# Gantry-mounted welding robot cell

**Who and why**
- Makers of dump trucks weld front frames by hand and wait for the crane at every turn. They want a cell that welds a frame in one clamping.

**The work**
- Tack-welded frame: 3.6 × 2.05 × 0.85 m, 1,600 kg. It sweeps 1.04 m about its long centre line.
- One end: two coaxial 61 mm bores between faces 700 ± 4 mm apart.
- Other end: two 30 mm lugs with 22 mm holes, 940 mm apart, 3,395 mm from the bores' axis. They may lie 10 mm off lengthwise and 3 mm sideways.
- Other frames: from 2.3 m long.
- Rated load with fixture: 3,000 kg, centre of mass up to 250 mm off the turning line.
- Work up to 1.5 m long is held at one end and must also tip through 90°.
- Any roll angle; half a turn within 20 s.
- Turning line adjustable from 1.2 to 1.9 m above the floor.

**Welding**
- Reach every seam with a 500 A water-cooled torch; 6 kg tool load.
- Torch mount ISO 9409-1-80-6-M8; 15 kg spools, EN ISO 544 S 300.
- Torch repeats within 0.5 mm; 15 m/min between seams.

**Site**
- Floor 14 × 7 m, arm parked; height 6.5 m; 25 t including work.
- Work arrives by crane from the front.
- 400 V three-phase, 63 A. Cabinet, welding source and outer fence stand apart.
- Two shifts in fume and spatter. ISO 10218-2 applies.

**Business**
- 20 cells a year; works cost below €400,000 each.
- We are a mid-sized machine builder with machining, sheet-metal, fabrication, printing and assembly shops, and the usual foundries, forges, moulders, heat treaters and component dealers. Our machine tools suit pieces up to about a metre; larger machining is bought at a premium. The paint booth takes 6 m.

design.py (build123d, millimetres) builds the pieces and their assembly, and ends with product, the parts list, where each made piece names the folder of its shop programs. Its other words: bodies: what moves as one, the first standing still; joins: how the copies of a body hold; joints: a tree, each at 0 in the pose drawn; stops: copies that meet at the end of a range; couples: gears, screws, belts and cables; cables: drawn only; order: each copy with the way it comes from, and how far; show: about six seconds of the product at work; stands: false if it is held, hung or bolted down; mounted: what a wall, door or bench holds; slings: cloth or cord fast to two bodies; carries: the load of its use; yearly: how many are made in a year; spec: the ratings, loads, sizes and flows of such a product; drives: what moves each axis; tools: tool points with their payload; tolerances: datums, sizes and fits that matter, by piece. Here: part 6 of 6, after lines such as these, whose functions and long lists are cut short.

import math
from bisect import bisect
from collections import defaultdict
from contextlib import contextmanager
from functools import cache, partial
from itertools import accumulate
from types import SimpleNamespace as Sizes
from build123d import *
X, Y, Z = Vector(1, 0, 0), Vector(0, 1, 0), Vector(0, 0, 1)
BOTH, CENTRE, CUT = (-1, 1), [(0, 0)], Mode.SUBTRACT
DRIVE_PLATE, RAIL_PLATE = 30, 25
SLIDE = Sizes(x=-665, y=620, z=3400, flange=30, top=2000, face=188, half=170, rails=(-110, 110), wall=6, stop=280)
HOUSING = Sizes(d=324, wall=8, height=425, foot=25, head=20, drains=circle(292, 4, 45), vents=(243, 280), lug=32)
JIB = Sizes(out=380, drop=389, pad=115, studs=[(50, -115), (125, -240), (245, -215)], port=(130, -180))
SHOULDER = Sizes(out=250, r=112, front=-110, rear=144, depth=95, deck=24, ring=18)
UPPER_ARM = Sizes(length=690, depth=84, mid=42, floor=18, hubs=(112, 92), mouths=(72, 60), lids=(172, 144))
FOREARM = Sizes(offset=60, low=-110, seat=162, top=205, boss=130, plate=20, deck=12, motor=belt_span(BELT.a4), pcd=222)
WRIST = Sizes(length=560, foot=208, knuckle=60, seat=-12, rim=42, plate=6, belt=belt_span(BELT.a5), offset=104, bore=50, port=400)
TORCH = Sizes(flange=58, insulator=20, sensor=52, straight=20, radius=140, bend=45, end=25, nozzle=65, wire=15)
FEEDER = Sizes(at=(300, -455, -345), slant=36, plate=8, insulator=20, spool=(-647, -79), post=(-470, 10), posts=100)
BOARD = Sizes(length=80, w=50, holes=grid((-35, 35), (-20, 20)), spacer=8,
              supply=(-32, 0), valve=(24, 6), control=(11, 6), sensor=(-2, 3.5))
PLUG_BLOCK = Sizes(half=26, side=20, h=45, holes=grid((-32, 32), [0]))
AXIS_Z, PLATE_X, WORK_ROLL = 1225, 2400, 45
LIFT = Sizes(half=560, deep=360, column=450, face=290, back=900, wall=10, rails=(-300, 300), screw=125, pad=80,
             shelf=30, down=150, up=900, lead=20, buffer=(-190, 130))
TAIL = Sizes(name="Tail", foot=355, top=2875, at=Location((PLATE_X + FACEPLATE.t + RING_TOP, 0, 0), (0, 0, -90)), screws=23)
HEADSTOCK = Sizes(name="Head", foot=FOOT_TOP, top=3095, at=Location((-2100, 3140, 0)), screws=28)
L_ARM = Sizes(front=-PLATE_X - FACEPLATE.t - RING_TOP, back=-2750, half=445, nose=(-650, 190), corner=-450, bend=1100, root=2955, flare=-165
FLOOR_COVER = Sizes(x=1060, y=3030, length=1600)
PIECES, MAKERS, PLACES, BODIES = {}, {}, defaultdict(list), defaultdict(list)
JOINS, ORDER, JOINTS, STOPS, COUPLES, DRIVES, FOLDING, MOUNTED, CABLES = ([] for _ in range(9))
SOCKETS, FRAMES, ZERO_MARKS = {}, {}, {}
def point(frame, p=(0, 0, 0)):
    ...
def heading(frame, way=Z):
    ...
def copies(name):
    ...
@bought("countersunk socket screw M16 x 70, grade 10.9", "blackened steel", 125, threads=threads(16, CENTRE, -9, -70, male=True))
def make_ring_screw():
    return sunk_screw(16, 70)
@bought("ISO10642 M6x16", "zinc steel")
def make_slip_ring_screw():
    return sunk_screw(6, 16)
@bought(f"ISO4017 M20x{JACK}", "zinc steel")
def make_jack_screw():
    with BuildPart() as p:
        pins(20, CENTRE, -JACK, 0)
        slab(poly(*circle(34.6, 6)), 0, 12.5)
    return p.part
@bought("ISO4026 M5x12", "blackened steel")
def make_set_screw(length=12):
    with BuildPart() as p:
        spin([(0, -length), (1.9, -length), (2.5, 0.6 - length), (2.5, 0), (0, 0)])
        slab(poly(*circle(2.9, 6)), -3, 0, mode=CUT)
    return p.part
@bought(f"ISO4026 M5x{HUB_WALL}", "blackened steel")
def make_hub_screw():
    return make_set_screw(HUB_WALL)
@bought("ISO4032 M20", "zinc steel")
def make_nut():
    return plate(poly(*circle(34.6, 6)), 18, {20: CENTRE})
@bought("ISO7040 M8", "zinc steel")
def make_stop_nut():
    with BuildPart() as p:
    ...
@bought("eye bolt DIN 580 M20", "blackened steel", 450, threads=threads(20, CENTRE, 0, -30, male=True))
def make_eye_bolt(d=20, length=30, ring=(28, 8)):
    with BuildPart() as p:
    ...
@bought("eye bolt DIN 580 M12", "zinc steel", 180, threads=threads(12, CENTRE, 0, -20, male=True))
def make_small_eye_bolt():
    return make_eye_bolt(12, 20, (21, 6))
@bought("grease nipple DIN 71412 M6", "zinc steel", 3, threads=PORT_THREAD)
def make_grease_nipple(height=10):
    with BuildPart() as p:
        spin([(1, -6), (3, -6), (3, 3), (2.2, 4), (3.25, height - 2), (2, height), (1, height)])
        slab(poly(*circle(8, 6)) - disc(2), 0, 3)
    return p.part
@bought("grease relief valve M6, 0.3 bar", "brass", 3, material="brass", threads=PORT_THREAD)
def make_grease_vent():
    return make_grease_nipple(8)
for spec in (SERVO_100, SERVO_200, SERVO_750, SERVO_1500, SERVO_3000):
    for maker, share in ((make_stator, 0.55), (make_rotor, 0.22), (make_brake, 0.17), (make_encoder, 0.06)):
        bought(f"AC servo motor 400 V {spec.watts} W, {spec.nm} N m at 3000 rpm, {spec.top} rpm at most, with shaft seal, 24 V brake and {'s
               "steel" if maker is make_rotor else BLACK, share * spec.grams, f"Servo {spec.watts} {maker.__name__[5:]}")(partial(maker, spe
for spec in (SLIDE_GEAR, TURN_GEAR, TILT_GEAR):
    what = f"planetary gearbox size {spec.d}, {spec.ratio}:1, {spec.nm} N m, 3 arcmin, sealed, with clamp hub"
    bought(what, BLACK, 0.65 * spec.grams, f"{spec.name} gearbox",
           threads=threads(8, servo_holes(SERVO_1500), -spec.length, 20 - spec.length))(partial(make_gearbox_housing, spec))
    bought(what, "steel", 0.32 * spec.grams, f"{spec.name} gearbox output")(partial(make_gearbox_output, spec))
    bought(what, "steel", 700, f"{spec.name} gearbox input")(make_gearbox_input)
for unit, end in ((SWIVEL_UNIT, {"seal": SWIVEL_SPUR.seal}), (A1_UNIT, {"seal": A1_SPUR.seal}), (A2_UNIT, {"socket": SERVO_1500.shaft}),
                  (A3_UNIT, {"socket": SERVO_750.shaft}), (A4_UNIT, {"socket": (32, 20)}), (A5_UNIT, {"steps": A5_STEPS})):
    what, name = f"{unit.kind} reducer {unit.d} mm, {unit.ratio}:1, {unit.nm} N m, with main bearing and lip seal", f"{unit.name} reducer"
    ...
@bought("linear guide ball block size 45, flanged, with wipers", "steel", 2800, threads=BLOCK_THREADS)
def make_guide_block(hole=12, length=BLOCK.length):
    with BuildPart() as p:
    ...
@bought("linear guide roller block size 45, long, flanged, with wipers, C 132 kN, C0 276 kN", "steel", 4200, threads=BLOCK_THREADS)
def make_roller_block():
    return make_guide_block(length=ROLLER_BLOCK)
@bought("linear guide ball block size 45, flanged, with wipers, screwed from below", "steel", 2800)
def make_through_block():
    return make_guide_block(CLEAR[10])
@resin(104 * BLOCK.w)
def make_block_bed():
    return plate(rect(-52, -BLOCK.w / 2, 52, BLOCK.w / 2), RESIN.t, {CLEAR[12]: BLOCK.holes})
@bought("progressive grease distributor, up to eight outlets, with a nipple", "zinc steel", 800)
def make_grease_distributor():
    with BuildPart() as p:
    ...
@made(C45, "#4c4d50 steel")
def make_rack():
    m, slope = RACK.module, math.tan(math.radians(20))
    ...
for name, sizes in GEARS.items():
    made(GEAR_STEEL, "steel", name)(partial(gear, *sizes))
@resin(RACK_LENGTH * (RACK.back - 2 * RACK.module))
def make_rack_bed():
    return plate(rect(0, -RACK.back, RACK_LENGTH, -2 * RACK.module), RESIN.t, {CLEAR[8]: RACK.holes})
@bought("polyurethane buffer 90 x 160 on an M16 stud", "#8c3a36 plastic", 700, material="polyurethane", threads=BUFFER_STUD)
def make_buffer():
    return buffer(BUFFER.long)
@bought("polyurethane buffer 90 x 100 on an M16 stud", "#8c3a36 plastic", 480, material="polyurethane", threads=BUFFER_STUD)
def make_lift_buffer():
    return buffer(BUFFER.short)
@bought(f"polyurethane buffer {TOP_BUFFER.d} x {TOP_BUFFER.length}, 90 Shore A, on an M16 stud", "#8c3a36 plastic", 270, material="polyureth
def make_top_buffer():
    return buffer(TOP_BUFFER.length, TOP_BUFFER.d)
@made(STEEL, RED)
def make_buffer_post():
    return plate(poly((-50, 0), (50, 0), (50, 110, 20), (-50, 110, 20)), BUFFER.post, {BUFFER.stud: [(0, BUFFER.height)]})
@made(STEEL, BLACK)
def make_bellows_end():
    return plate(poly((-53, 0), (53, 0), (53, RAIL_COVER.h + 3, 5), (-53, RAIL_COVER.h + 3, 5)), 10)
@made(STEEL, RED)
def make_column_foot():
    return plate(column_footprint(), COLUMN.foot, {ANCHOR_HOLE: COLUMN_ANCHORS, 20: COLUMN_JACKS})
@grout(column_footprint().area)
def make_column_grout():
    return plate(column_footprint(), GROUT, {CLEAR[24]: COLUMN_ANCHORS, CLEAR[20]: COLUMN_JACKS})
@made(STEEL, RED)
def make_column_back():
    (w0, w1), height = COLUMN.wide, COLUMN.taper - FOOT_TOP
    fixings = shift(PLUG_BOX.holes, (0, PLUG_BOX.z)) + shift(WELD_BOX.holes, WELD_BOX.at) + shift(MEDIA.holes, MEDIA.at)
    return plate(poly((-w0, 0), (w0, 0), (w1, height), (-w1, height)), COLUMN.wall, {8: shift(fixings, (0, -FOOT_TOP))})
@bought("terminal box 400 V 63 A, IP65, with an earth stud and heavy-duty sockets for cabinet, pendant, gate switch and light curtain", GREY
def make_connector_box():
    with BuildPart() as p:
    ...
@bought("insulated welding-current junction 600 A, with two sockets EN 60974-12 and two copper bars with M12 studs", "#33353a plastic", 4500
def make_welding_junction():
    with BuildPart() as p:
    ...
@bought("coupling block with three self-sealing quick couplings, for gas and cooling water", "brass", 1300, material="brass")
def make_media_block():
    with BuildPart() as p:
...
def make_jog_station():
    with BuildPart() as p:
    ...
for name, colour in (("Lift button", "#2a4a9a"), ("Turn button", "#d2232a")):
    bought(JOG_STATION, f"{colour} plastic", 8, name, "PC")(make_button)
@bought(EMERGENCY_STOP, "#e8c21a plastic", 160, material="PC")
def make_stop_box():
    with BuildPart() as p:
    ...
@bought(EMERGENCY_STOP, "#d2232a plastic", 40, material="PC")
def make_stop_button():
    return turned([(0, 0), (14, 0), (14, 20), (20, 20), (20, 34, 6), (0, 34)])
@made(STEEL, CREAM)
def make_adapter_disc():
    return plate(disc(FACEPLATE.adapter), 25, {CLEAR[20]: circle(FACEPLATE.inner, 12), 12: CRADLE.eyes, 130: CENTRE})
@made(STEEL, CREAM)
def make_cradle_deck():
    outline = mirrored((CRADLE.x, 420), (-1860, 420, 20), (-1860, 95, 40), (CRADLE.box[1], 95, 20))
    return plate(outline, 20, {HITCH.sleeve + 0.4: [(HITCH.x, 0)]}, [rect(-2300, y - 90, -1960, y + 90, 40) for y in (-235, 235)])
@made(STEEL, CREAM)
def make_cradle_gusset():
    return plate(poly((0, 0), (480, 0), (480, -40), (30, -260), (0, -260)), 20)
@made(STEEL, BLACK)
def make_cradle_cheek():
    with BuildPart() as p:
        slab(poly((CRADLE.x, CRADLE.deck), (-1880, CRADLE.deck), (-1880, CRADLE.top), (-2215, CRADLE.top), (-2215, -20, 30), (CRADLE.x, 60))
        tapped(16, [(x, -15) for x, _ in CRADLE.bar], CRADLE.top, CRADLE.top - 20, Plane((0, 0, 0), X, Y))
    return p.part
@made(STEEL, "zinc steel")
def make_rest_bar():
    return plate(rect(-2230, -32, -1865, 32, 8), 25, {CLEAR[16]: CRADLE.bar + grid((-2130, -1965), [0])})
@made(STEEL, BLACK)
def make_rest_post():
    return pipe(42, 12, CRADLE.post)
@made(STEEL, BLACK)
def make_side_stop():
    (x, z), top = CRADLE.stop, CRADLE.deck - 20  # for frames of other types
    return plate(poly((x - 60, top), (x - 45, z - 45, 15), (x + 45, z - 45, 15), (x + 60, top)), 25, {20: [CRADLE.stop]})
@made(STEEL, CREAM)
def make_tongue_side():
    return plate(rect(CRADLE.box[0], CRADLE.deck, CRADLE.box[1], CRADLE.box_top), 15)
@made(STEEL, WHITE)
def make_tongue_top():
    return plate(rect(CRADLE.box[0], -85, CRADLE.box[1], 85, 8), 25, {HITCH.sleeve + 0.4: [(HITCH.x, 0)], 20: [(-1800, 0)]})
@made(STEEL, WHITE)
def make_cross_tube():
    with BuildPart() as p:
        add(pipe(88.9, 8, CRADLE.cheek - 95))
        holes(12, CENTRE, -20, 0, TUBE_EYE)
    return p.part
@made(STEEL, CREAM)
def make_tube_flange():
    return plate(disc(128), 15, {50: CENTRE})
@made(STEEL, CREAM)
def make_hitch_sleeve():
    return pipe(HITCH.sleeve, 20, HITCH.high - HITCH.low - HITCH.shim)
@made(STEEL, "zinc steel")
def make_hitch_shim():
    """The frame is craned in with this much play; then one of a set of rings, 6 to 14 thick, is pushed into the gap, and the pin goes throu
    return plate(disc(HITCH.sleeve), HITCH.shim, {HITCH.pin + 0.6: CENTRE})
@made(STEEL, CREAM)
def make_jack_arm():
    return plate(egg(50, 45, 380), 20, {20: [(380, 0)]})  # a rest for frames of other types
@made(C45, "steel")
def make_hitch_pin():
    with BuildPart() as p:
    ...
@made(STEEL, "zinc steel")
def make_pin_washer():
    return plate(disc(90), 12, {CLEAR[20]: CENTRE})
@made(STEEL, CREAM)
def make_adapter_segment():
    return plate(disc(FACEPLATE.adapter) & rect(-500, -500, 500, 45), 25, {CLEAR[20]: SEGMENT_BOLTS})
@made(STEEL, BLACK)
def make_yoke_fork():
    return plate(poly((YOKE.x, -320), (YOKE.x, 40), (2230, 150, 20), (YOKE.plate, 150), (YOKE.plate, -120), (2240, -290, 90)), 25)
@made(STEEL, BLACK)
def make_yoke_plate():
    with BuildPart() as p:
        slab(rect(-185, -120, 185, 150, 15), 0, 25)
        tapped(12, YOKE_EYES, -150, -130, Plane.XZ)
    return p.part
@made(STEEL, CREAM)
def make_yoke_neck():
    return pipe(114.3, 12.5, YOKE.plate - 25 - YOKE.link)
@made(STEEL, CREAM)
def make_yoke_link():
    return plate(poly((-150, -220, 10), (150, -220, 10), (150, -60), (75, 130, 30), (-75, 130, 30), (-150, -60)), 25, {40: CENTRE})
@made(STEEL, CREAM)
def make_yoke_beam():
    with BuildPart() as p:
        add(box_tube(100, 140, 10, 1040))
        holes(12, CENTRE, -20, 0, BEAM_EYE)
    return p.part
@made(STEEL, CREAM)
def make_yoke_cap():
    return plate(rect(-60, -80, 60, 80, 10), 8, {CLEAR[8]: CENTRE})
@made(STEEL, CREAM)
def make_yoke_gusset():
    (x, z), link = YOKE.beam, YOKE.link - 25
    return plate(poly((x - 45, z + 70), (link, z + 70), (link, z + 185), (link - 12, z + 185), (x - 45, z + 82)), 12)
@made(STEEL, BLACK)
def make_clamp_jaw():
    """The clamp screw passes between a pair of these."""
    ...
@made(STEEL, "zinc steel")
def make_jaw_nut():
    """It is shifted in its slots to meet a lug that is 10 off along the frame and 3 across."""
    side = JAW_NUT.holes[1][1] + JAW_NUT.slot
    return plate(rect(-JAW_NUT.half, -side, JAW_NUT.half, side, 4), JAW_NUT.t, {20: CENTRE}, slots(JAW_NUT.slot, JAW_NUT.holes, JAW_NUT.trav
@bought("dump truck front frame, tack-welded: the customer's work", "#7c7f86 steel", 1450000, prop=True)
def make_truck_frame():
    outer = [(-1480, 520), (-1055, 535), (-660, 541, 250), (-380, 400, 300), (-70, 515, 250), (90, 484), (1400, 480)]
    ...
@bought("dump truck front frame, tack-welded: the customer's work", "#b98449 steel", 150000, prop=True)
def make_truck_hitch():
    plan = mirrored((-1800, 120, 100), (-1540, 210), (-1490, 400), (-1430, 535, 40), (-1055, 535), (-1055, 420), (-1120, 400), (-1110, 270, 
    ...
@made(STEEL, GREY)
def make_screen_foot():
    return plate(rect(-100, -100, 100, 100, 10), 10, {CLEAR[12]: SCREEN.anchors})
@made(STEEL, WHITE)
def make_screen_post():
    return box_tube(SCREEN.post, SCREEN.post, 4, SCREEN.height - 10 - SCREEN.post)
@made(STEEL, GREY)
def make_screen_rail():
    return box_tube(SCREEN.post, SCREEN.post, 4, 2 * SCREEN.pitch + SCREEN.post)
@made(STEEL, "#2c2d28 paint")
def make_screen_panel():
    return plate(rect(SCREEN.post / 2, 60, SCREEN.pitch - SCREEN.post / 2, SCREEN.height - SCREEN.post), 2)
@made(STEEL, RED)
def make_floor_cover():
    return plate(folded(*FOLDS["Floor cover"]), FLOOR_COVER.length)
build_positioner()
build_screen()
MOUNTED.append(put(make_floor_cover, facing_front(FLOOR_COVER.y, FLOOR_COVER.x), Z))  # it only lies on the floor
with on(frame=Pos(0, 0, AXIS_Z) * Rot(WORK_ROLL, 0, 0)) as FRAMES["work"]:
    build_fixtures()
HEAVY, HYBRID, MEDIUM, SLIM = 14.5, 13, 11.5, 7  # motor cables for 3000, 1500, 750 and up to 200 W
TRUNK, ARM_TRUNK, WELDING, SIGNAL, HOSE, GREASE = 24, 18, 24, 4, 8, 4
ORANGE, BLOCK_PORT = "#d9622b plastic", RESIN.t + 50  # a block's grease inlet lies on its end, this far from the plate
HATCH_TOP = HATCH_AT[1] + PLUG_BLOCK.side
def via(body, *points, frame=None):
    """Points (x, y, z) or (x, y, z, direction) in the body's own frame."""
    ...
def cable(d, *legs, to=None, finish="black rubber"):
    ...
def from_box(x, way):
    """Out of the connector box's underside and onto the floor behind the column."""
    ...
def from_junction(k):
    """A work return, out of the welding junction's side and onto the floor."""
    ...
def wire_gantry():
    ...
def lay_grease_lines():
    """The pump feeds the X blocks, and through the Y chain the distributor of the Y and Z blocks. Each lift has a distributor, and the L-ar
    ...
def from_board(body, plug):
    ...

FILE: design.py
def wire_arm():
    def into_the_slide(plug):
        x = JUNCTION_AT[0] + 0.8 * plug[0]
        return from_board("z slide", plug) + via("z slide", (x, -SLIDE.half - 42, 477, -Z), (x, -SLIDE.half - 12, 452, Y), (x, 10 - SLIDE.half, 452, Y))

    def down_the_slide(x, y, start=None):
        start = start or via("z slide", (HATCH_AT[0] + 2 * x, PLUG_BLOCK.h - SLIDE.half, HATCH_AT[1] + 1.3 * y, Y))
        return start + via("z slide", (x, y, 0, -Z), (x, y, -HOUSING.height, -Z)) + via("jib", (x, y, -62, -Z))

    def out_of_the_jib(x, y, start=None):
        u, v = JIB.port[0] + 0.48 * x, JIB.port[1] + 0.9 * y + 2
        return down_the_slide(x, y, start) + via("jib", (70 + x, y, -140), (u, 75, v, Y), (u, 100, v, Y))

    def through_a1(y):
        way = Y * math.copysign(1, y)
        return (down_the_slide(0, 1.55 * y) + via("jib", (120, 1.2 * y, -185), (285, y, -255), (JIB.out, y, -335, -Z))
                + via("shoulder", (0, y, -46, -Z), (*tuple(way * 85)[:2], -SHOULDER.depth - 26, way), (*tuple(way * 112)[:2], -SHOULDER.depth - 26, way)))

    for plug, x in ((BOARD.supply, 52), (BOARD.control, 60)):
        cable(SIGNAL, into_the_slide(plug), via("z slide", (x + 30, -110, 360, -Z), (x, -143, HATCH_TOP, -Z)))
    cable(HYBRID, out_of_the_jib(-14.5, -2), via("jib", (20, 170, -200, -X), (-200, 130, -235), (-270, 50, -244, -Y)), to="swivel")
    cable(MEDIUM, out_of_the_jib(15, 1), via("jib", (250, 170, -180, X), (510, 110, -195), (565, 45, -202, -Y)), to="a1")
    cable(SLIM, out_of_the_jib(12, -11), via("jib", (100, 150, -290, -Z), (60, 0, -380, -Y), (130, -400, -430)),
          via("jib", (-140, -135, 10), (-125, -70, 25), (-85, -60, 25, X), frame="feed unit"))
    cable(SIGNAL, out_of_the_jib(-11, -13, into_the_slide(BOARD.valve)), via("jib", (60, 150, -280, -Z), (-20, 0, -360, -Y), (-110, -420, -340, -Y)),
          via("jib", (*point(VALVE_AT, (22, -17, 65)), heading(VALVE_AT, Y)), frame="feeder"))
    cable(HYBRID, through_a1(-9.5), via("shoulder", (80, -240, -60), (150, -295, 110), (205, -300, 145, X)), to="a2")
    out, inner, low = UPPER_ARM.depth + 14, DECK_PLUGS[1] + PLUG_BLOCK.side, FOREARM.low - FOREARM.deck - PLUG_BLOCK.h
    cable(ARM_TRUNK, through_a1(8), via("shoulder", (40, 300, -150), (160, 400, -50)),
          via("upper arm", (-4, 0, out, -Z), (64, 0, UPPER_ARM.mid, X), (UPPER_ARM.length - 64, 0, UPPER_ARM.mid, X), (UPPER_ARM.length + 4, 0, out, Z)),
          via("forearm", (-5, 360, 30), (70, 290, 90, -Y), (FOREARM_PORT[0], 135, FOREARM_PORT[1], -Y), (FOREARM_PORT[0], 105, FOREARM_PORT[1], -Y), (15, 38, 5, -Z),
              (6, 80, -100, -Z), (18, 22, -158, -Y), (17, inner, -158, -Y)))
    cable(MEDIUM, via("forearm", (-19, inner, -160, Y), (-19, 26, -160, Y), (-11, 66, -120, Z), (-11, 66, -108, Z), (30, 15, -40), (32, -40, 50, Z), (-15, -42, 120), (-60, -9, 70, -Z)),
          to="a3")
    cable(SLIM, via("forearm", (-21, -84, low, -Z), (-24, -40, -198, Y)), to="a4")
    for plug, z in ((BOARD.supply, -160), (BOARD.control, -152)):
        cable(SIGNAL, from_board("forearm", plug), via("forearm", (DECK_BOARD[0], -20 - plug[0], z - 6, -Y), (-PLUG_BLOCK.half, inner - 8, z, X)))

    def up_the_roll_shaft(x, y, start=None):
        start = start or via("forearm", (2 * x, inner - 14, low, -Z), (x, -33, low - 32, Y))
        return start + via("forearm", (x, y, low, Z), (x, y, WRIST.foot + 5, Z))

    def along_the_wrist(k):
        port = WRIST.port + 3 * k
        return via("wrist arm", (120, -12, 6 * k, X), (265, -38, 4 * k - 8, X), (345, -38, 8 + 4 * k, X), (port, 0, -30, -Z), (port + 20, 0, -130))

    cable(SLIM, up_the_roll_shaft(4.5, 0), via("wrist arm", (120, 0, 0, X)), to="a5")
    cable(SLIM, up_the_roll_shaft(-3, 3.5), along_the_wrist(-1), via("head", (100, -90, -60), (75, -75, -110)), to="a6")
    cable(SIGNAL, up_the_roll_shaft(-3, -4.5, from_board("forearm", BOARD.sensor) + via("forearm", (-30, -3, low - 25, X))), along_the_wrist(1),
          via("head", (90, -80, -30), (20, -50, -85), (0, -20, -35, Z), (0, -20, 20, Z)), via("torch", (0, -17.6, -26, Z), (0, -17.6, -4, Z)))


def wire_feed():
    low, high = ((170, y, WIRE_HEIGHT, X) for y in WIRE_LINES)
    clamp = 1170, -150, -225
    cable(30, via("jib", low, frame="feed unit"), via("jib", (690, -330, -610), (956, -200, -450), clamp),
          via("wrist arm", (260, 320, -520)), via("head", (140, -40, -240), (0, 0, -45, Z)), via("torch", (0, 0, 20, Z)))
    _, at, way = CABLES[-1]["through"][3]
    cable(40, [["jib", list(Vector(*at) + Vector(*way) * 45 * side), way] for side in BOTH], finish="brass")  # the balancer's clamp on the hose package
    cable(22, via("jib", high, frame="feed unit"), via("jib", (600, -440, -450), (800, -300, -560), (935, -228, -480)))  # cooling water joins the package
    cable(2, via("jib", (30, 0, -127), frame="balancer"), via("jib", clamp), finish="steel")
    # Two liners reach the feeder; one carries the wire, and the other is a spare
    for y, x, bow in zip(WIRE_LINES, (40, -40), ([(-395, -345), (-240, -490), (-110, -400)], [(-475, -250), (-400, -365), (-243, -402), (-90, -323), (-5, -160)])):
        cable(8, via("jib", (FEEDER.spool[0] + x, FEEDER.spool[1] - 133, 45, -Y), (FEEDER.spool[0] + x, FEEDER.spool[1] - 175, 45, -Y), frame="feeder"),
              via("jib", *[(u, -575 - x / 4, v) for u, v in bow]), via("jib", (INLET_X - 60, y, WIRE_HEIGHT, X), (-85, y, WIRE_HEIGHT, X), frame="feed unit"))
    FRAMES["nozzle"] = FRAMES["torch"] * Pos(0, 0, TORCH.sensor) * NECK_END
    cable(1.2, via("torch", (0, 0, 0), (0, 0, TORCH.nozzle + TORCH.wire), frame="nozzle"), finish="copper")


def wire_positioner():
    FRAMES["Head"], FRAMES["Tail"] = HEADSTOCK.at, TAIL.at

    def to_head(k):
        return (from_junction(1) if k == 3 else from_box(-130 + 25 * k, 300)) + via("frame", (1200, 4250 + 25 * k, 14, -X), (-1000, 4250 + 25 * k, 14, -X))

    def to_tail(k):
        x, near = FLOOR_COVER.x - 25 * (k - 1), FLOOR_COVER.y - FLOOR_COVER.length
        start = from_junction(0) if k == 2 else from_box(40 + 25 * k, 240)
        return start + via("frame", (1400, 4000 + 25 * k, 34, -X), (x, 3600, 14, -Y), (x, near, 14, -Y), (1700, 800 - 25 * k, 14, X),
                           (3700, 800 - 25 * k, 14, X), (4000 - 25 * k, 400, 14, -Y), (4000 - 25 * k, -50, 14, -Y))

    def to_carriage(lift, k):
        """Up the column's back to the middle of the stroke, and on in a hanging loop."""
        x, up = 720 + 25 * k, 400 - 25 * k
        return (via("frame", (up, 1080, 400, Z), (up, LIFT.back + 15, 800, Z), (up, LIFT.back + 15, 1350, Z), (560, LIFT.back + 15, 1520 + 25 * k, X), (x, 900, 1330, -Z), frame=lift.name)
                + via(f"{lift.name.lower()} carriage", (x, 770, 780, -Y), (x, 640, 950), frame=lift.name))

    for lift, route, axis in ((HEADSTOCK, to_head, "tilt"), (TAIL, to_tail, "tail turn")):
        cable(HEAVY, route(0), via("frame", (600, 1060, 400, Z), (480, 930, 1000, Z), (480, 930, lift.top, Z), (500, 600, lift.top + 200, -Y), frame=lift.name),
              to=f"{lift.name.lower()} lift", finish=ORANGE)
        cable(HEAVY, route(1), to_carriage(lift, 0), to=axis)
    for lift, route in ((HEADSTOCK, to_head(5) + via("frame", (-2400, 4375, 45, -X))), (TAIL, to_tail(3)[:-2] + via("frame", (3850, 620, 200, Z)))):  # protective earth
        cable(8, route, via("frame", (EARTH_STUD[0], EARTH_STUD[1] + 34, lift.foot + 5, -Y), frame=lift.name), finish="#9ab52c plastic")
    brush = lambda body, axis: via(body, (*BRUSH_PORT, -DRIVE_PLATE - 5, Z), (*BRUSH_PORT, -8, Z), (24, 0, 85, -X), frame=f"{axis} brush")
    cable(WELDING, to_tail(2), to_carriage(TAIL, 1)[:-1], brush("tail carriage", "tail turn"))

    def through_the_arm(k):
        z = CHEEK_PORT[1] + 18 * (k - 3)
        return (to_head(k) + to_carriage(HEADSTOCK, k - 1) + via("head carriage", (700, 330, z), (440, CHEEK_PORT[0], z, -X), (190, CHEEK_PORT[0], z, -X), (70, -20, z - 80, -Y), frame="Head")
                + via("l arm", (TILT_X, 2850, z - 200, -Y), (-2600, 1700, z - 300), (-2675, 1100, z - 400, -Y)))

    cable(HEAVY, through_the_arm(2), via("l arm", (L_ARM.back, ARM_PORT[0], AXIS_Z + ARM_PORT[1], -X), (-3000, 680, AXIS_Z - 230)), to="turn")
    cable(WELDING, through_the_arm(3), via("l arm", (-2700, 800, AXIS_Z - 350)), brush("l arm", "turn"))
    cable(SLIM, through_the_arm(4), via("l arm", (-2675, 300, AXIS_Z - 180, -Y), (sum(ARM_INSIDE) / 2, -500, AXIS_Z, -Y), (sum(ARM_INSIDE) / 2, L_ARM.nose[0], AXIS_Z, -Y)))
    (y, z), middle = STOP_BOX.on_arm, sum(ARM_INSIDE) / 2  # both channels of this stop run on in the jog station's cable
    cable(SLIM, via("l arm", (middle, L_ARM.nose[0], AXIS_Z + SLIM, Y), (middle, y - 110, AXIS_Z + SLIM, Y), (ARM_INSIDE[0] + 5, y, AXIS_Z + z, -X), (L_ARM.back, y, AXIS_Z + z, -X)))
    (y, z), x = STOP_BOX.on_tail, LIFT.column + STOP_BOX.deep / 2
    cable(SLIM, to_tail(4), via("frame", (x + 60, 1070, 400, Z), (x, y, 900, Z), (x, y, z - STOP_BOX.half, Z), frame="Tail"))


wire_gantry()
wire_arm()
wire_feed()
wire_positioner()
lay_grease_lines()
WIRE_TIP = point(FRAMES["nozzle"], (0, 0, TORCH.nozzle + TORCH.wire))
NEAR_SEAM = {"y": 200, "a1": 44.1, "a2": 13.6, "a3": 105.3, "a4": 34.7, "a5": -141.2, "a6": -135.7}
FAR_SEAM = {"y": -150, "a1": -29.2, "a2": 4.7, "a3": 157.5, "a4": -29.9, "a5": -178.4, "a6": -21.1}


def work_at(roll, lift):
    """The controller moves both ends of the work as one."""
    return {"turn": roll, "tail turn": roll, "head lift": lift, "tail lift": lift}


if __name__ == "__main__":
    assembly = Compound(children=[
        *copies("Left beam bellows"),  # Left beam bellows
        *copies("Right beam bellows"),  # Right beam bellows
        *copies("Front boom bellows"),  # Front boom bellows
        *copies("Rear boom bellows"),  # Rear boom bellows
        *copies("Upper lift bellows"),  # Upper lift bellows
        *copies("Head foot bellows"),  # Head foot bellows
        *copies("Tail foot bellows"),  # Tail foot bellows
        *copies("Column foot"),  # Column foot
        *copies("Column back"),  # Column back
        *copies("Column side"),  # Column side
        *copies("Column front"),  # Column front
        *copies("Column diaphragm"),  # Column diaphragm
        *copies("Column neck"),  # Column neck
        *copies("Column head"),  # Column head
        *copies("Jack screw"),  # Jack screw
        *copies("Anchor M24"),  # Anchor M24
        *copies("Column grout"),  # Column grout
        *copies("Saddle top"),  # Saddle top
        *copies("Saddle rib"),  # Saddle rib
        *copies("Saddle pad"),  # Saddle pad
        *copies("Saddle upright"),  # Saddle upright
        *copies("Saddle cheek"),  # Saddle cheek
        *copies("Screw M16x110"),  # Screw M16x110
        *copies("Connector box"),  # Connector box
        *copies("Screw M8x16"),  # Screw M8x16
        *copies("Welding junction"),  # Welding junction
        *copies("Media block"),  # Media block
        *copies("Screw M8x45"),  # Screw M8x45
        *copies("Left beam face"),  # Left beam face
        *copies("Left beam floor"),  # Left beam floor
        *copies("Beam diaphragm"),  # Beam diaphragm
        *copies("Left beam roof"),  # Left beam roof
        *copies("Left beam back"),  # Left beam back
        *copies("Beam pad"),  # Beam pad
        *copies("Buffer post"),  # Buffer post
        *copies("Bellows guide"),  # Bellows guide
        *copies("Bellows end"),  # Bellows end
        *copies("Splice flange"),  # Splice flange
        *copies("Middle beam face"),  # Middle beam face
        *copies("Middle beam floor"),  # Middle beam floor
        *copies("Middle beam roof"),  # Middle beam roof
        *copies("Middle beam back"),  # Middle beam back
        *copies("Right beam face"),  # Right beam face
        *copies("Right beam floor"),  # Right beam floor
        *copies("Right beam roof"),  # Right beam roof
        *copies("Right beam back"),  # Right beam back
        *copies("Screw M20x45"),  # Screw M20x45
        *copies("Dowel 16x40"),  # Dowel 16x40
        *copies("Screw M20x65"),  # Screw M20x65
        *copies("Nut"),  # Nut
        *copies("Tray rib"),  # Tray rib
        *copies("X tray"),  # X tray
        *copies("Tray stringer"),  # Tray stringer
        *copies("Glide bar"),  # Glide bar
        *copies("X rail bed"),  # X rail bed
        *copies("X rail"),  # X rail
        *copies("Screw M12x45"),  # Screw M12x45
        *copies("Rack bed"),  # Rack bed
        *copies("Rack"),  # Rack
        *copies("Screw M8x60"),  # Screw M8x60
        *copies("Roller block"),  # Roller block
        *copies("X carriage"),  # X carriage
        *copies("Boom face"),  # Boom face
        *copies("Boom chord"),  # Boom chord
        *copies("Boom diaphragm"),  # Boom diaphragm
        *copies("Boom back"),  # Boom back
        *copies("Boom gusset"),  # Boom gusset
        *copies("Carriage stiffener"),  # Carriage stiffener
        *copies("Tray bracket"),  # Tray bracket
        *copies("Y tray"),  # Y tray
        *copies("Chain post"),  # Chain post
        *copies("Chain shelf"),  # Chain shelf
        *copies("Block bed"),  # Block bed
        *copies("Screw M12x50"),  # Screw M12x50
        *copies("Y rail bed"),  # Y rail bed
        *copies("Y rail"),  # Y rail
        *copies("Slide gearbox"),  # Slide gearbox
        *copies("Slide gearbox output"),  # Slide gearbox output
        *copies("Slide gearbox input"),  # Slide gearbox input
        *copies("Rack pinion"),  # Rack pinion
        *copies("Screw M10x40"),  # Screw M10x40
        *copies("Dowel 10x40"),  # Dowel 10x40
        *copies("Servo 1500 stator"),  # Servo 1500 stator
        *copies("Servo 1500 rotor"),  # Servo 1500 rotor
        *copies("Servo 1500 brake"),  # Servo 1500 brake
        *copies("Servo 1500 encoder"),  # Servo 1500 encoder
        *copies("Screw M8x25"),  # Screw M8x25
        *copies("Grease pump"),  # Grease pump
        *copies("Buffer"),  # Buffer
        *copies("X chain lower run"),  # X chain lower run
        *copies("X chain upper run"),  # X chain upper run
        *copies("Stop nut"),  # Stop nut
        *copies("Guide block"),  # Guide block
        *copies("Y carriage"),  # Y carriage
        *copies("Carriage rib"),  # Carriage rib
        *copies("Z carrier"),  # Z carrier
        *copies("Chain bridge"),  # Chain bridge
        *copies("Z tray"),  # Z tray
        *copies("Grease distributor"),  # Grease distributor
        *copies("Screw M6x30"),  # Screw M6x30
        *copies("Through block"),  # Through block
        *copies("Slide flange"),  # Slide flange
        *copies("Slide face"),  # Slide face
        *copies("Slide shell"),  # Slide shell
        *copies("Slide crown"),  # Slide crown
        *copies("Z chain bracket"),  # Z chain bracket
        *copies("Coupling bracket"),  # Coupling bracket
        *copies("Hose coupling"),  # Hose coupling
        *copies("Grommet 70x6"),  # Grommet 70x6
        *copies("Slide strip"),  # Slide strip
        *copies("Screw M5x10"),  # Screw M5x10
        *copies("Z rail bed"),  # Z rail bed
        *copies("Z rail"),  # Z rail
        *copies("Top buffer"),  # Top buffer
        *copies("Slide lid"),  # Slide lid
        *copies("Slide hatch"),  # Slide hatch
        *copies("Connector block"),  # Connector block
        *copies("Board spacer"),  # Board spacer
        *copies("Distribution board"),  # Distribution board
        *copies("Screw M3x6"),  # Screw M3x6
        *copies("Junction cover"),  # Junction cover
        *copies("Screw M4x16"),  # Screw M4x16
        *copies("Servo 3000 stator"),  # Servo 3000 stator
        *copies("Servo 3000 rotor"),  # Servo 3000 rotor
        *copies("Servo 3000 brake"),  # Servo 3000 brake
        *copies("Servo 3000 encoder"),  # Servo 3000 encoder
        *copies("Y chain lower run"),  # Y chain lower run
        *copies("Y chain upper run"),  # Y chain upper run
        *copies("Z chain lower run"),  # Z chain lower run
        *copies("Z chain upper run"),  # Z chain upper run
        *copies("Jib"),  # Jib
        *copies("Grommet 32x9"),  # Grommet 32x9
        *copies("Grease nipple"),  # Grease nipple
        *copies("Grease vent"),  # Grease vent
        *copies("Swivel tube"),  # Swivel tube
        *copies("Swivel reducer input"),  # Swivel reducer input
        *copies("Swivel reducer output"),  # Swivel reducer output
        *copies("Swivel reducer case"),  # Swivel reducer case
        *copies("Swivel reducer seal"),  # Swivel reducer seal
        *copies("Swivel tube seal"),  # Swivel tube seal
        *copies("Swivel wheel"),  # Swivel wheel
        *copies("Swivel pinion"),  # Swivel pinion
        *copies("Hub screw"),  # Hub screw
        *copies("Cable tube"),  # Cable tube
        *copies("A1 reducer input"),  # A1 reducer input
        *copies("A1 reducer output"),  # A1 reducer output
        *copies("A1 reducer case"),  # A1 reducer case
        *copies("A1 reducer seal"),  # A1 reducer seal
        *copies("A1 tube seal"),  # A1 tube seal
        *copies("A1 wheel"),  # A1 wheel
        *copies("Screw M8x35"),  # Screw M8x35
        *copies("Servo 750 stator"),  # Servo 750 stator
        *copies("Servo 750 rotor"),  # Servo 750 rotor
        *copies("Servo 750 brake"),  # Servo 750 brake
        *copies("Servo 750 encoder"),  # Servo 750 encoder
        *copies("A1 pinion"),  # A1 pinion
        *copies("Screw M6x16"),  # Screw M6x16
        *copies("Housing foot"),  # Housing foot
        *copies("Housing tube"),  # Housing tube
        *copies("Housing flange"),  # Housing flange
        *copies("Lifting lug"),  # Lifting lug
        *copies("Eye bolt"),  # Eye bolt
        *copies("Dowel 8x26"),  # Dowel 8x26
        *copies("Screw M16x45"),  # Screw M16x45
        *copies("Shoulder"),  # Shoulder
        *copies("A2 reducer input"),  # A2 reducer input
        *copies("A2 reducer output"),  # A2 reducer output
        *copies("A2 reducer case"),  # A2 reducer case
        *copies("A2 reducer seal"),  # A2 reducer seal
        *copies("Motor ring"),  # Motor ring
        *copies("Cable pan"),  # Cable pan
        *copies("Screw M5x20"),  # Screw M5x20
        *copies("Upper arm"),  # Upper arm
        *copies("Screw M10x35"),  # Screw M10x35
        *copies("Forearm"),  # Forearm
        *copies("Grommet 25x17"),  # Grommet 25x17
        *copies("Elbow plate"),  # Elbow plate
        *copies("Screw M6x20"),  # Screw M6x20
        *copies("A3 reducer input"),  # A3 reducer input
        *copies("A3 reducer output"),  # A3 reducer output
        *copies("A3 reducer case"),  # A3 reducer case
        *copies("A3 reducer seal"),  # A3 reducer seal
        *copies("Screw M6x55"),  # Screw M6x55
        *copies("A4 reducer input"),  # A4 reducer input
        *copies("A4 reducer output"),  # A4 reducer output
        *copies("A4 reducer case"),  # A4 reducer case
        *copies("A4 reducer seal"),  # A4 reducer seal
        *copies("Screw M4x20"),  # Screw M4x20
        *copies("Motor deck"),  # Motor deck
        *copies("Bearing 6806 inner"),  # Bearing 6806 inner
        *copies("Bearing 6806 outer"),  # Bearing 6806 outer
        *copies("Roll shaft"),  # Roll shaft
        *copies("Flat key"),  # Flat key
        *copies("A4 pulley"),  # A4 pulley
        *copies("Guard flange"),  # Guard flange
        *copies("Guard tube"),  # Guard tube
        *copies("Nut bar"),  # Nut bar
        *copies("Servo 200 stator"),  # Servo 200 stator
        *copies("Servo 200 rotor"),  # Servo 200 rotor
        *copies("Servo 200 brake"),  # Servo 200 brake
        *copies("Servo 200 encoder"),  # Servo 200 encoder
        *copies("Screw M5x25"),  # Screw M5x25
        *copies("A4 belt"),  # A4 belt
        *copies("Motor pulley"),  # Motor pulley
        *copies("Screw M4x12"),  # Screw M4x12
        *copies("Forearm cap"),  # Forearm cap
        *copies("Roll hub"),  # Roll hub
        *copies("Dowel 4x18"),  # Dowel 4x18
        *copies("Shoulder lid"),  # Shoulder lid
        *copies("Screw M5x16"),  # Screw M5x16
        *copies("Grommet 26x3"),  # Grommet 26x3
        *copies("Elbow lid"),  # Elbow lid
        *copies("Wrist arm"),  # Wrist arm
        *copies("Grommet 17x10"),  # Grommet 17x10
        *copies("A5 reducer input"),  # A5 reducer input
        *copies("A5 reducer output"),  # A5 reducer output
        *copies("A5 reducer case"),  # A5 reducer case
        *copies("A5 reducer seal"),  # A5 reducer seal
        *copies("Belt plate"),  # Belt plate
        *copies("Washer M5"),  # Washer M5
        *copies("Bearing 6803 inner"),  # Bearing 6803 inner
        *copies("Bearing 6803 outer"),  # Bearing 6803 outer
        *copies("A5 pulley"),  # A5 pulley
        *copies("A5 belt"),  # A5 belt
        *copies("Belt cover"),  # Belt cover
        *copies("Bend flange"),  # Bend flange
        *copies("Wrist head"),  # Wrist head
        *copies("Dowel 5x24"),  # Dowel 5x24
        *copies("Bearing 6812 inner"),  # Bearing 6812 inner
        *copies("Bearing 6812 outer"),  # Bearing 6812 outer
        *copies("A6 gearhead"),  # A6 gearhead
        *copies("A6 gearhead output"),  # A6 gearhead output
        *copies("A6 gearhead input"),  # A6 gearhead input
        *copies("Screw M3x12"),  # Screw M3x12
        *copies("A6 pinion"),  # A6 pinion
        *copies("Hollow shaft"),  # Hollow shaft
        *copies("Head lid"),  # Head lid
        *copies("Servo 100 stator"),  # Servo 100 stator
        *copies("Servo 100 rotor"),  # Servo 100 rotor
        *copies("Servo 100 brake"),  # Servo 100 brake
        *copies("Servo 100 encoder"),  # Servo 100 encoder
        *copies("Hose bush"),  # Hose bush
        *copies("Torch flange"),  # Torch flange
        *copies("Torch insulator"),  # Torch insulator
        *copies("Collision sensor"),  # Collision sensor
        *copies("Torch neck"),  # Torch neck
        *copies("Neck nut"),  # Neck nut
        *copies("Gas nozzle"),  # Gas nozzle
        *copies("Console foot"),  # Console foot
        *copies("Console tube"),  # Console tube
        *copies("Console head"),  # Console head
        *copies("Screw M10x25"),  # Screw M10x25
        *copies("Feeder plate"),  # Feeder plate
        *copies("Spool case"),  # Spool case
        *copies("Spool axle"),  # Spool axle
        *copies("Rod post"),  # Rod post
        *copies("Feeder insulator"),  # Feeder insulator
        *copies("Wire feeder"),  # Wire feeder
        *copies("Feeder hood"),  # Feeder hood
        *copies("Wire inlet"),  # Wire inlet
        *copies("Gas valve"),  # Gas valve
        *copies("Wire spool"),  # Wire spool
        *copies("Spool brake"),  # Spool brake
        *copies("Brake washer"),  # Brake washer
        *copies("Brake spring"),  # Brake spring
        *copies("Spool lid"),  # Spool lid
        *copies("Washer M10"),  # Washer M10
        *copies("Hose rod"),  # Hose rod
        *copies("Set screw"),  # Set screw
        *copies("Balancer"),  # Balancer
        *copies("Head foot"),  # Head foot
        *copies("Head column face"),  # Head column face
        *copies("Head column wall"),  # Head column wall
        *copies("Column web"),  # Column web
        *copies("Head column rear"),  # Head column rear
        *copies("Column crown"),  # Column crown
        *copies("Column hatch"),  # Column hatch
        *copies("Head rail bed"),  # Head rail bed
        *copies("Head rail"),  # Head rail
        *copies("Earth lug"),  # Earth lug
        *copies("Lift buffer"),  # Lift buffer
        *copies("Head carriage"),  # Head carriage
        *copies("Lower shelf"),  # Lower shelf
        *copies("Nut shelf"),  # Nut shelf
        *copies("Head carriage cheek"),  # Head carriage cheek
        *copies("Head block pad"),  # Head block pad
        *copies("Shelf rib"),  # Shelf rib
        *copies("Gear guard"),  # Gear guard
        *copies("Grommet 70x20"),  # Grommet 70x20
        *copies("Lift nut"),  # Lift nut
        *copies("Lift screw"),  # Lift screw
        *copies("Cap plate"),  # Cap plate
        *copies("Cap front"),  # Cap front
        *copies("Cap side"),  # Cap side
        *copies("Cap rib"),  # Cap rib
        *copies("Thrust bearing outer"),  # Thrust bearing outer
        *copies("Thrust bearing inner"),  # Thrust bearing inner
        *copies("Screw M10x75"),  # Screw M10x75
        *copies("Locknut"),  # Locknut
        *copies("Gearbox stool"),  # Gearbox stool
        *copies("Lift gearbox"),  # Lift gearbox
        *copies("Lift gearbox output"),  # Lift gearbox output
        *copies("Lift gearbox input"),  # Lift gearbox input
        *copies("Screw M10x120"),  # Screw M10x120
        *copies("Bellows clip"),  # Bellows clip
        *copies("Head grout"),  # Head grout
        *copies("Ring bed"),  # Ring bed
        *copies("Dowel 16x60"),  # Dowel 16x60
        *copies("Slewing ring inner"),  # Slewing ring inner
        *copies("Slewing ring gear"),  # Slewing ring gear
        *copies("Tilt gearbox"),  # Tilt gearbox
        *copies("Tilt gearbox output"),  # Tilt gearbox output
        *copies("Tilt gearbox input"),  # Tilt gearbox input
        *copies("Ring pinion"),  # Ring pinion
        *copies("Pinion guard"),  # Pinion guard
        *copies("Pinion guard flange"),  # Pinion guard flange
        *copies("Pinion guard lid"),  # Pinion guard lid
        *copies("Tilt disc"),  # Tilt disc
        *copies("Ring screw"),  # Ring screw
        *copies("Arm root"),  # Arm root
        *copies("Arm back"),  # Arm back
        *copies("Arm chord"),  # Arm chord
        *copies("Arm nose"),  # Arm nose
        *copies("Arm front"),  # Arm front
        *copies("Arm web"),  # Arm web
        *copies("Grommet 70x12"),  # Grommet 70x12
        *copies("Ring guard"),  # Ring guard
        *copies("Root bed"),  # Root bed
        *copies("Jog station"),  # Jog station
        *copies("Lift button"),  # Lift button
        *copies("Turn button"),  # Turn button
        *copies("Stop box"),  # Stop box
        *copies("Stop button"),  # Stop button
        *copies("Grommet 40x30"),  # Grommet 40x30
        *copies("Brush insulator"),  # Brush insulator
        *copies("Earth brush"),  # Earth brush
        *copies("Turn gearbox"),  # Turn gearbox
        *copies("Turn gearbox output"),  # Turn gearbox output
        *copies("Turn gearbox input"),  # Turn gearbox input
        *copies("Faceplate"),  # Faceplate
        *copies("Index block"),  # Index block
        *copies("Slip ring segment"),  # Slip ring segment
        *copies("Slip ring screw"),  # Slip ring screw
        *copies("Bed rail"),  # Bed rail
        *copies("Bed tie"),  # Bed tie
        *copies("Bed end"),  # Bed end
        *copies("Bed grout"),  # Bed grout
        *copies("Deck plate"),  # Deck plate
        *copies("Tail foot"),  # Tail foot
        *copies("Plinth end"),  # Plinth end
        *copies("Plinth side"),  # Plinth side
        *copies("Plinth rib"),  # Plinth rib
        *copies("Plinth sole"),  # Plinth sole
        *copies("Plinth guide"),  # Plinth guide
        *copies("Tail column face"),  # Tail column face
        *copies("Tail column wall"),  # Tail column wall
        *copies("Tail column rear"),  # Tail column rear
        *copies("Tail rail bed"),  # Tail rail bed
        *copies("Tail rail"),  # Tail rail
        *copies("Tail carriage"),  # Tail carriage
        *copies("Tail carriage cheek"),  # Tail carriage cheek
        *copies("Tail block pad"),  # Tail block pad
        *copies("Washer M16"),  # Washer M16
        *copies("Screen rail"),  # Screen rail
        *copies("Screen post"),  # Screen post
        *copies("Screen foot"),  # Screen foot
        *copies("Screen panel"),  # Screen panel
        *copies("Anchor M12"),  # Anchor M12
        *copies("Floor cover"),  # Floor cover
        *copies("Adapter disc"),  # Adapter disc
        *copies("Cradle deck"),  # Cradle deck
        *copies("Hitch sleeve"),  # Hitch sleeve
        *copies("Cradle gusset"),  # Cradle gusset
        *copies("Tongue side"),  # Tongue side
        *copies("Tube flange"),  # Tube flange
        *copies("Cross tube"),  # Cross tube
        *copies("Small eye bolt"),  # Small eye bolt
        *copies("Cradle cheek"),  # Cradle cheek
        *copies("Side stop"),  # Side stop
        *copies("Tongue top"),  # Tongue top
        *copies("Jack arm"),  # Jack arm
        *copies("Rest bar"),  # Rest bar
        *copies("Rest post"),  # Rest post
        *copies("Screw M16x80"),  # Screw M16x80
        *copies("Adapter segment"),  # Adapter segment
        *copies("Yoke fork"),  # Yoke fork
        *copies("Yoke plate"),  # Yoke plate
        *copies("Yoke neck"),  # Yoke neck
        *copies("Yoke link"),  # Yoke link
        *copies("Yoke beam"),  # Yoke beam
        *copies("Yoke gusset"),  # Yoke gusset
        *copies("Yoke cap"),  # Yoke cap
        *copies("Clamp jaw"),  # Clamp jaw
        *copies("Jaw nut"),  # Jaw nut
        *copies("Truck frame"),  # Truck frame
        *copies("Truck hitch"),  # Truck hitch
        *copies("Hitch shim"),  # Hitch shim
        *copies("Hitch pin"),  # Hitch pin
        *copies("Pin washer"),  # Pin washer
        *copies("Screw M20x100"),  # Screw M20x100
    ])

product = {
    "name": "Gantry welding robot cell",
    "yearly": 20,

    "pieces": {name: PIECES[name] for name in PLACES},
    "bodies": BODIES,
    "joins": JOINS,
    "joints": JOINTS,
    "stops": STOPS,
    "couples": COUPLES,
    "drives": DRIVES,
    "slings": FOLDING,
    # Cabinet and welding source stand apart. Behind the right column the cabinet plugs into the connector box, the source into the welding junction.
    # 400 V 3~ 63 A: fifteen servo drives in the cabinet. One hybrid cable a motor carries phases, brake pair and encoder pair:
    #   Z, both lifts, tilt and both turns 3 kW, 18 A peak, 4 x 2.5 mm2; X, Y, swivel and A2 1.5 kW, 9 A peak, 4 x 1.5 mm2;
    #   A1 and A3 750 W, 5 A peak, 4 x 0.75 mm2; A4, A5 and A6 200 and 100 W, 1.5 A peak, 4 x 0.34 mm2.
    #   Gantry and arm are reached by two trunks through the X, Y and Z chains, which part at the connector blocks behind the slide's hatch and in the forearm cap.
    # 24 V 20 A: a brake output in each drive (1 A at most), grease pump 1.3 A, jog station, and two distribution boards fused at 2 A.
    #   The board on the slide switches the gas valve; the one in the forearm cap closes the collision sensor's loop.
    # 42 V 5 A: wire feeder, from the welding source. 500 A: junction, chains, feeder, torch hose, arc, work, faceplates, slip rings, brushes, junction.
    #   Feeder, torch and brushes stand on insulators, and the welding cables are 150 mm2.
    #   Gas: media block, chains, valve, torch socket. Water, there and back: media block, chains, water socket, torch hose.
    # The cabinet holds main switch, 63 A fuses and a breaker for each drive. Box and both lift columns have an earth stud, each motor an earth core.
    # The emergency stops on cabinet, pendant, L-arm and tailstock, the gate switch, the light curtain and the collision sensor
    #   open a two-channel relay, which removes torque, drops the brakes and cuts the arc.
    #   The cabinet's safety controller opens it too when swivel or A1 to A3 pass their position limits.
    # While a frame joins the lifts, the controller holds both at 1.2 m or higher.
    "cables": CABLES,
    "order": ORDER,
    "tolerances": {"together": [["Wrist head", "Bend flange"]]},
    "tools": [{"on": "Gas nozzle-1", "at": WIRE_TIP, "payload_kg": 6}],
    "carries": [{"on": ["Faceplate-1", "Faceplate-2"], "newtons": 14000}],  # with the 1600 kg of the frame, the rated 3000 kg
    "spec": {"grams": 19_000_000, "volts": 400},
    "show": [{"move": {"z": -200, "a2": 10, "a3": 60, **work_at(-WORK_ROLL, 100)}, "seconds": 1},
             {"move": {"x": 400, "z": -100, "swivel": -35, **NEAR_SEAM}, "seconds": 1},
             {"move": {"z": -250}, "seconds": 0.4},
             {"move": {"x": -500}, "seconds": 1.5, "steady": True},
             {"move": {"z": -100}, "seconds": 0.3},
             {"move": FAR_SEAM, "seconds": 0.8},
             {"move": {"z": -250}, "seconds": 0.3},
             {"move": {"x": 400}, "seconds": 1.5, "steady": True},
             {"move": {"z": 0}, "seconds": 0.4},
             {"move": {**dict.fromkeys(FAR_SEAM, 0), "x": 0, "swivel": 0, "a3": 60}, "seconds": 0.8},
             {"move": {"a3": 0, **work_at(180 - WORK_ROLL, 200)}, "seconds": 1.5}],
    "stands": False,  # columns, bed and screen are anchored to the floor
    "mounted": MOUNTED,
}
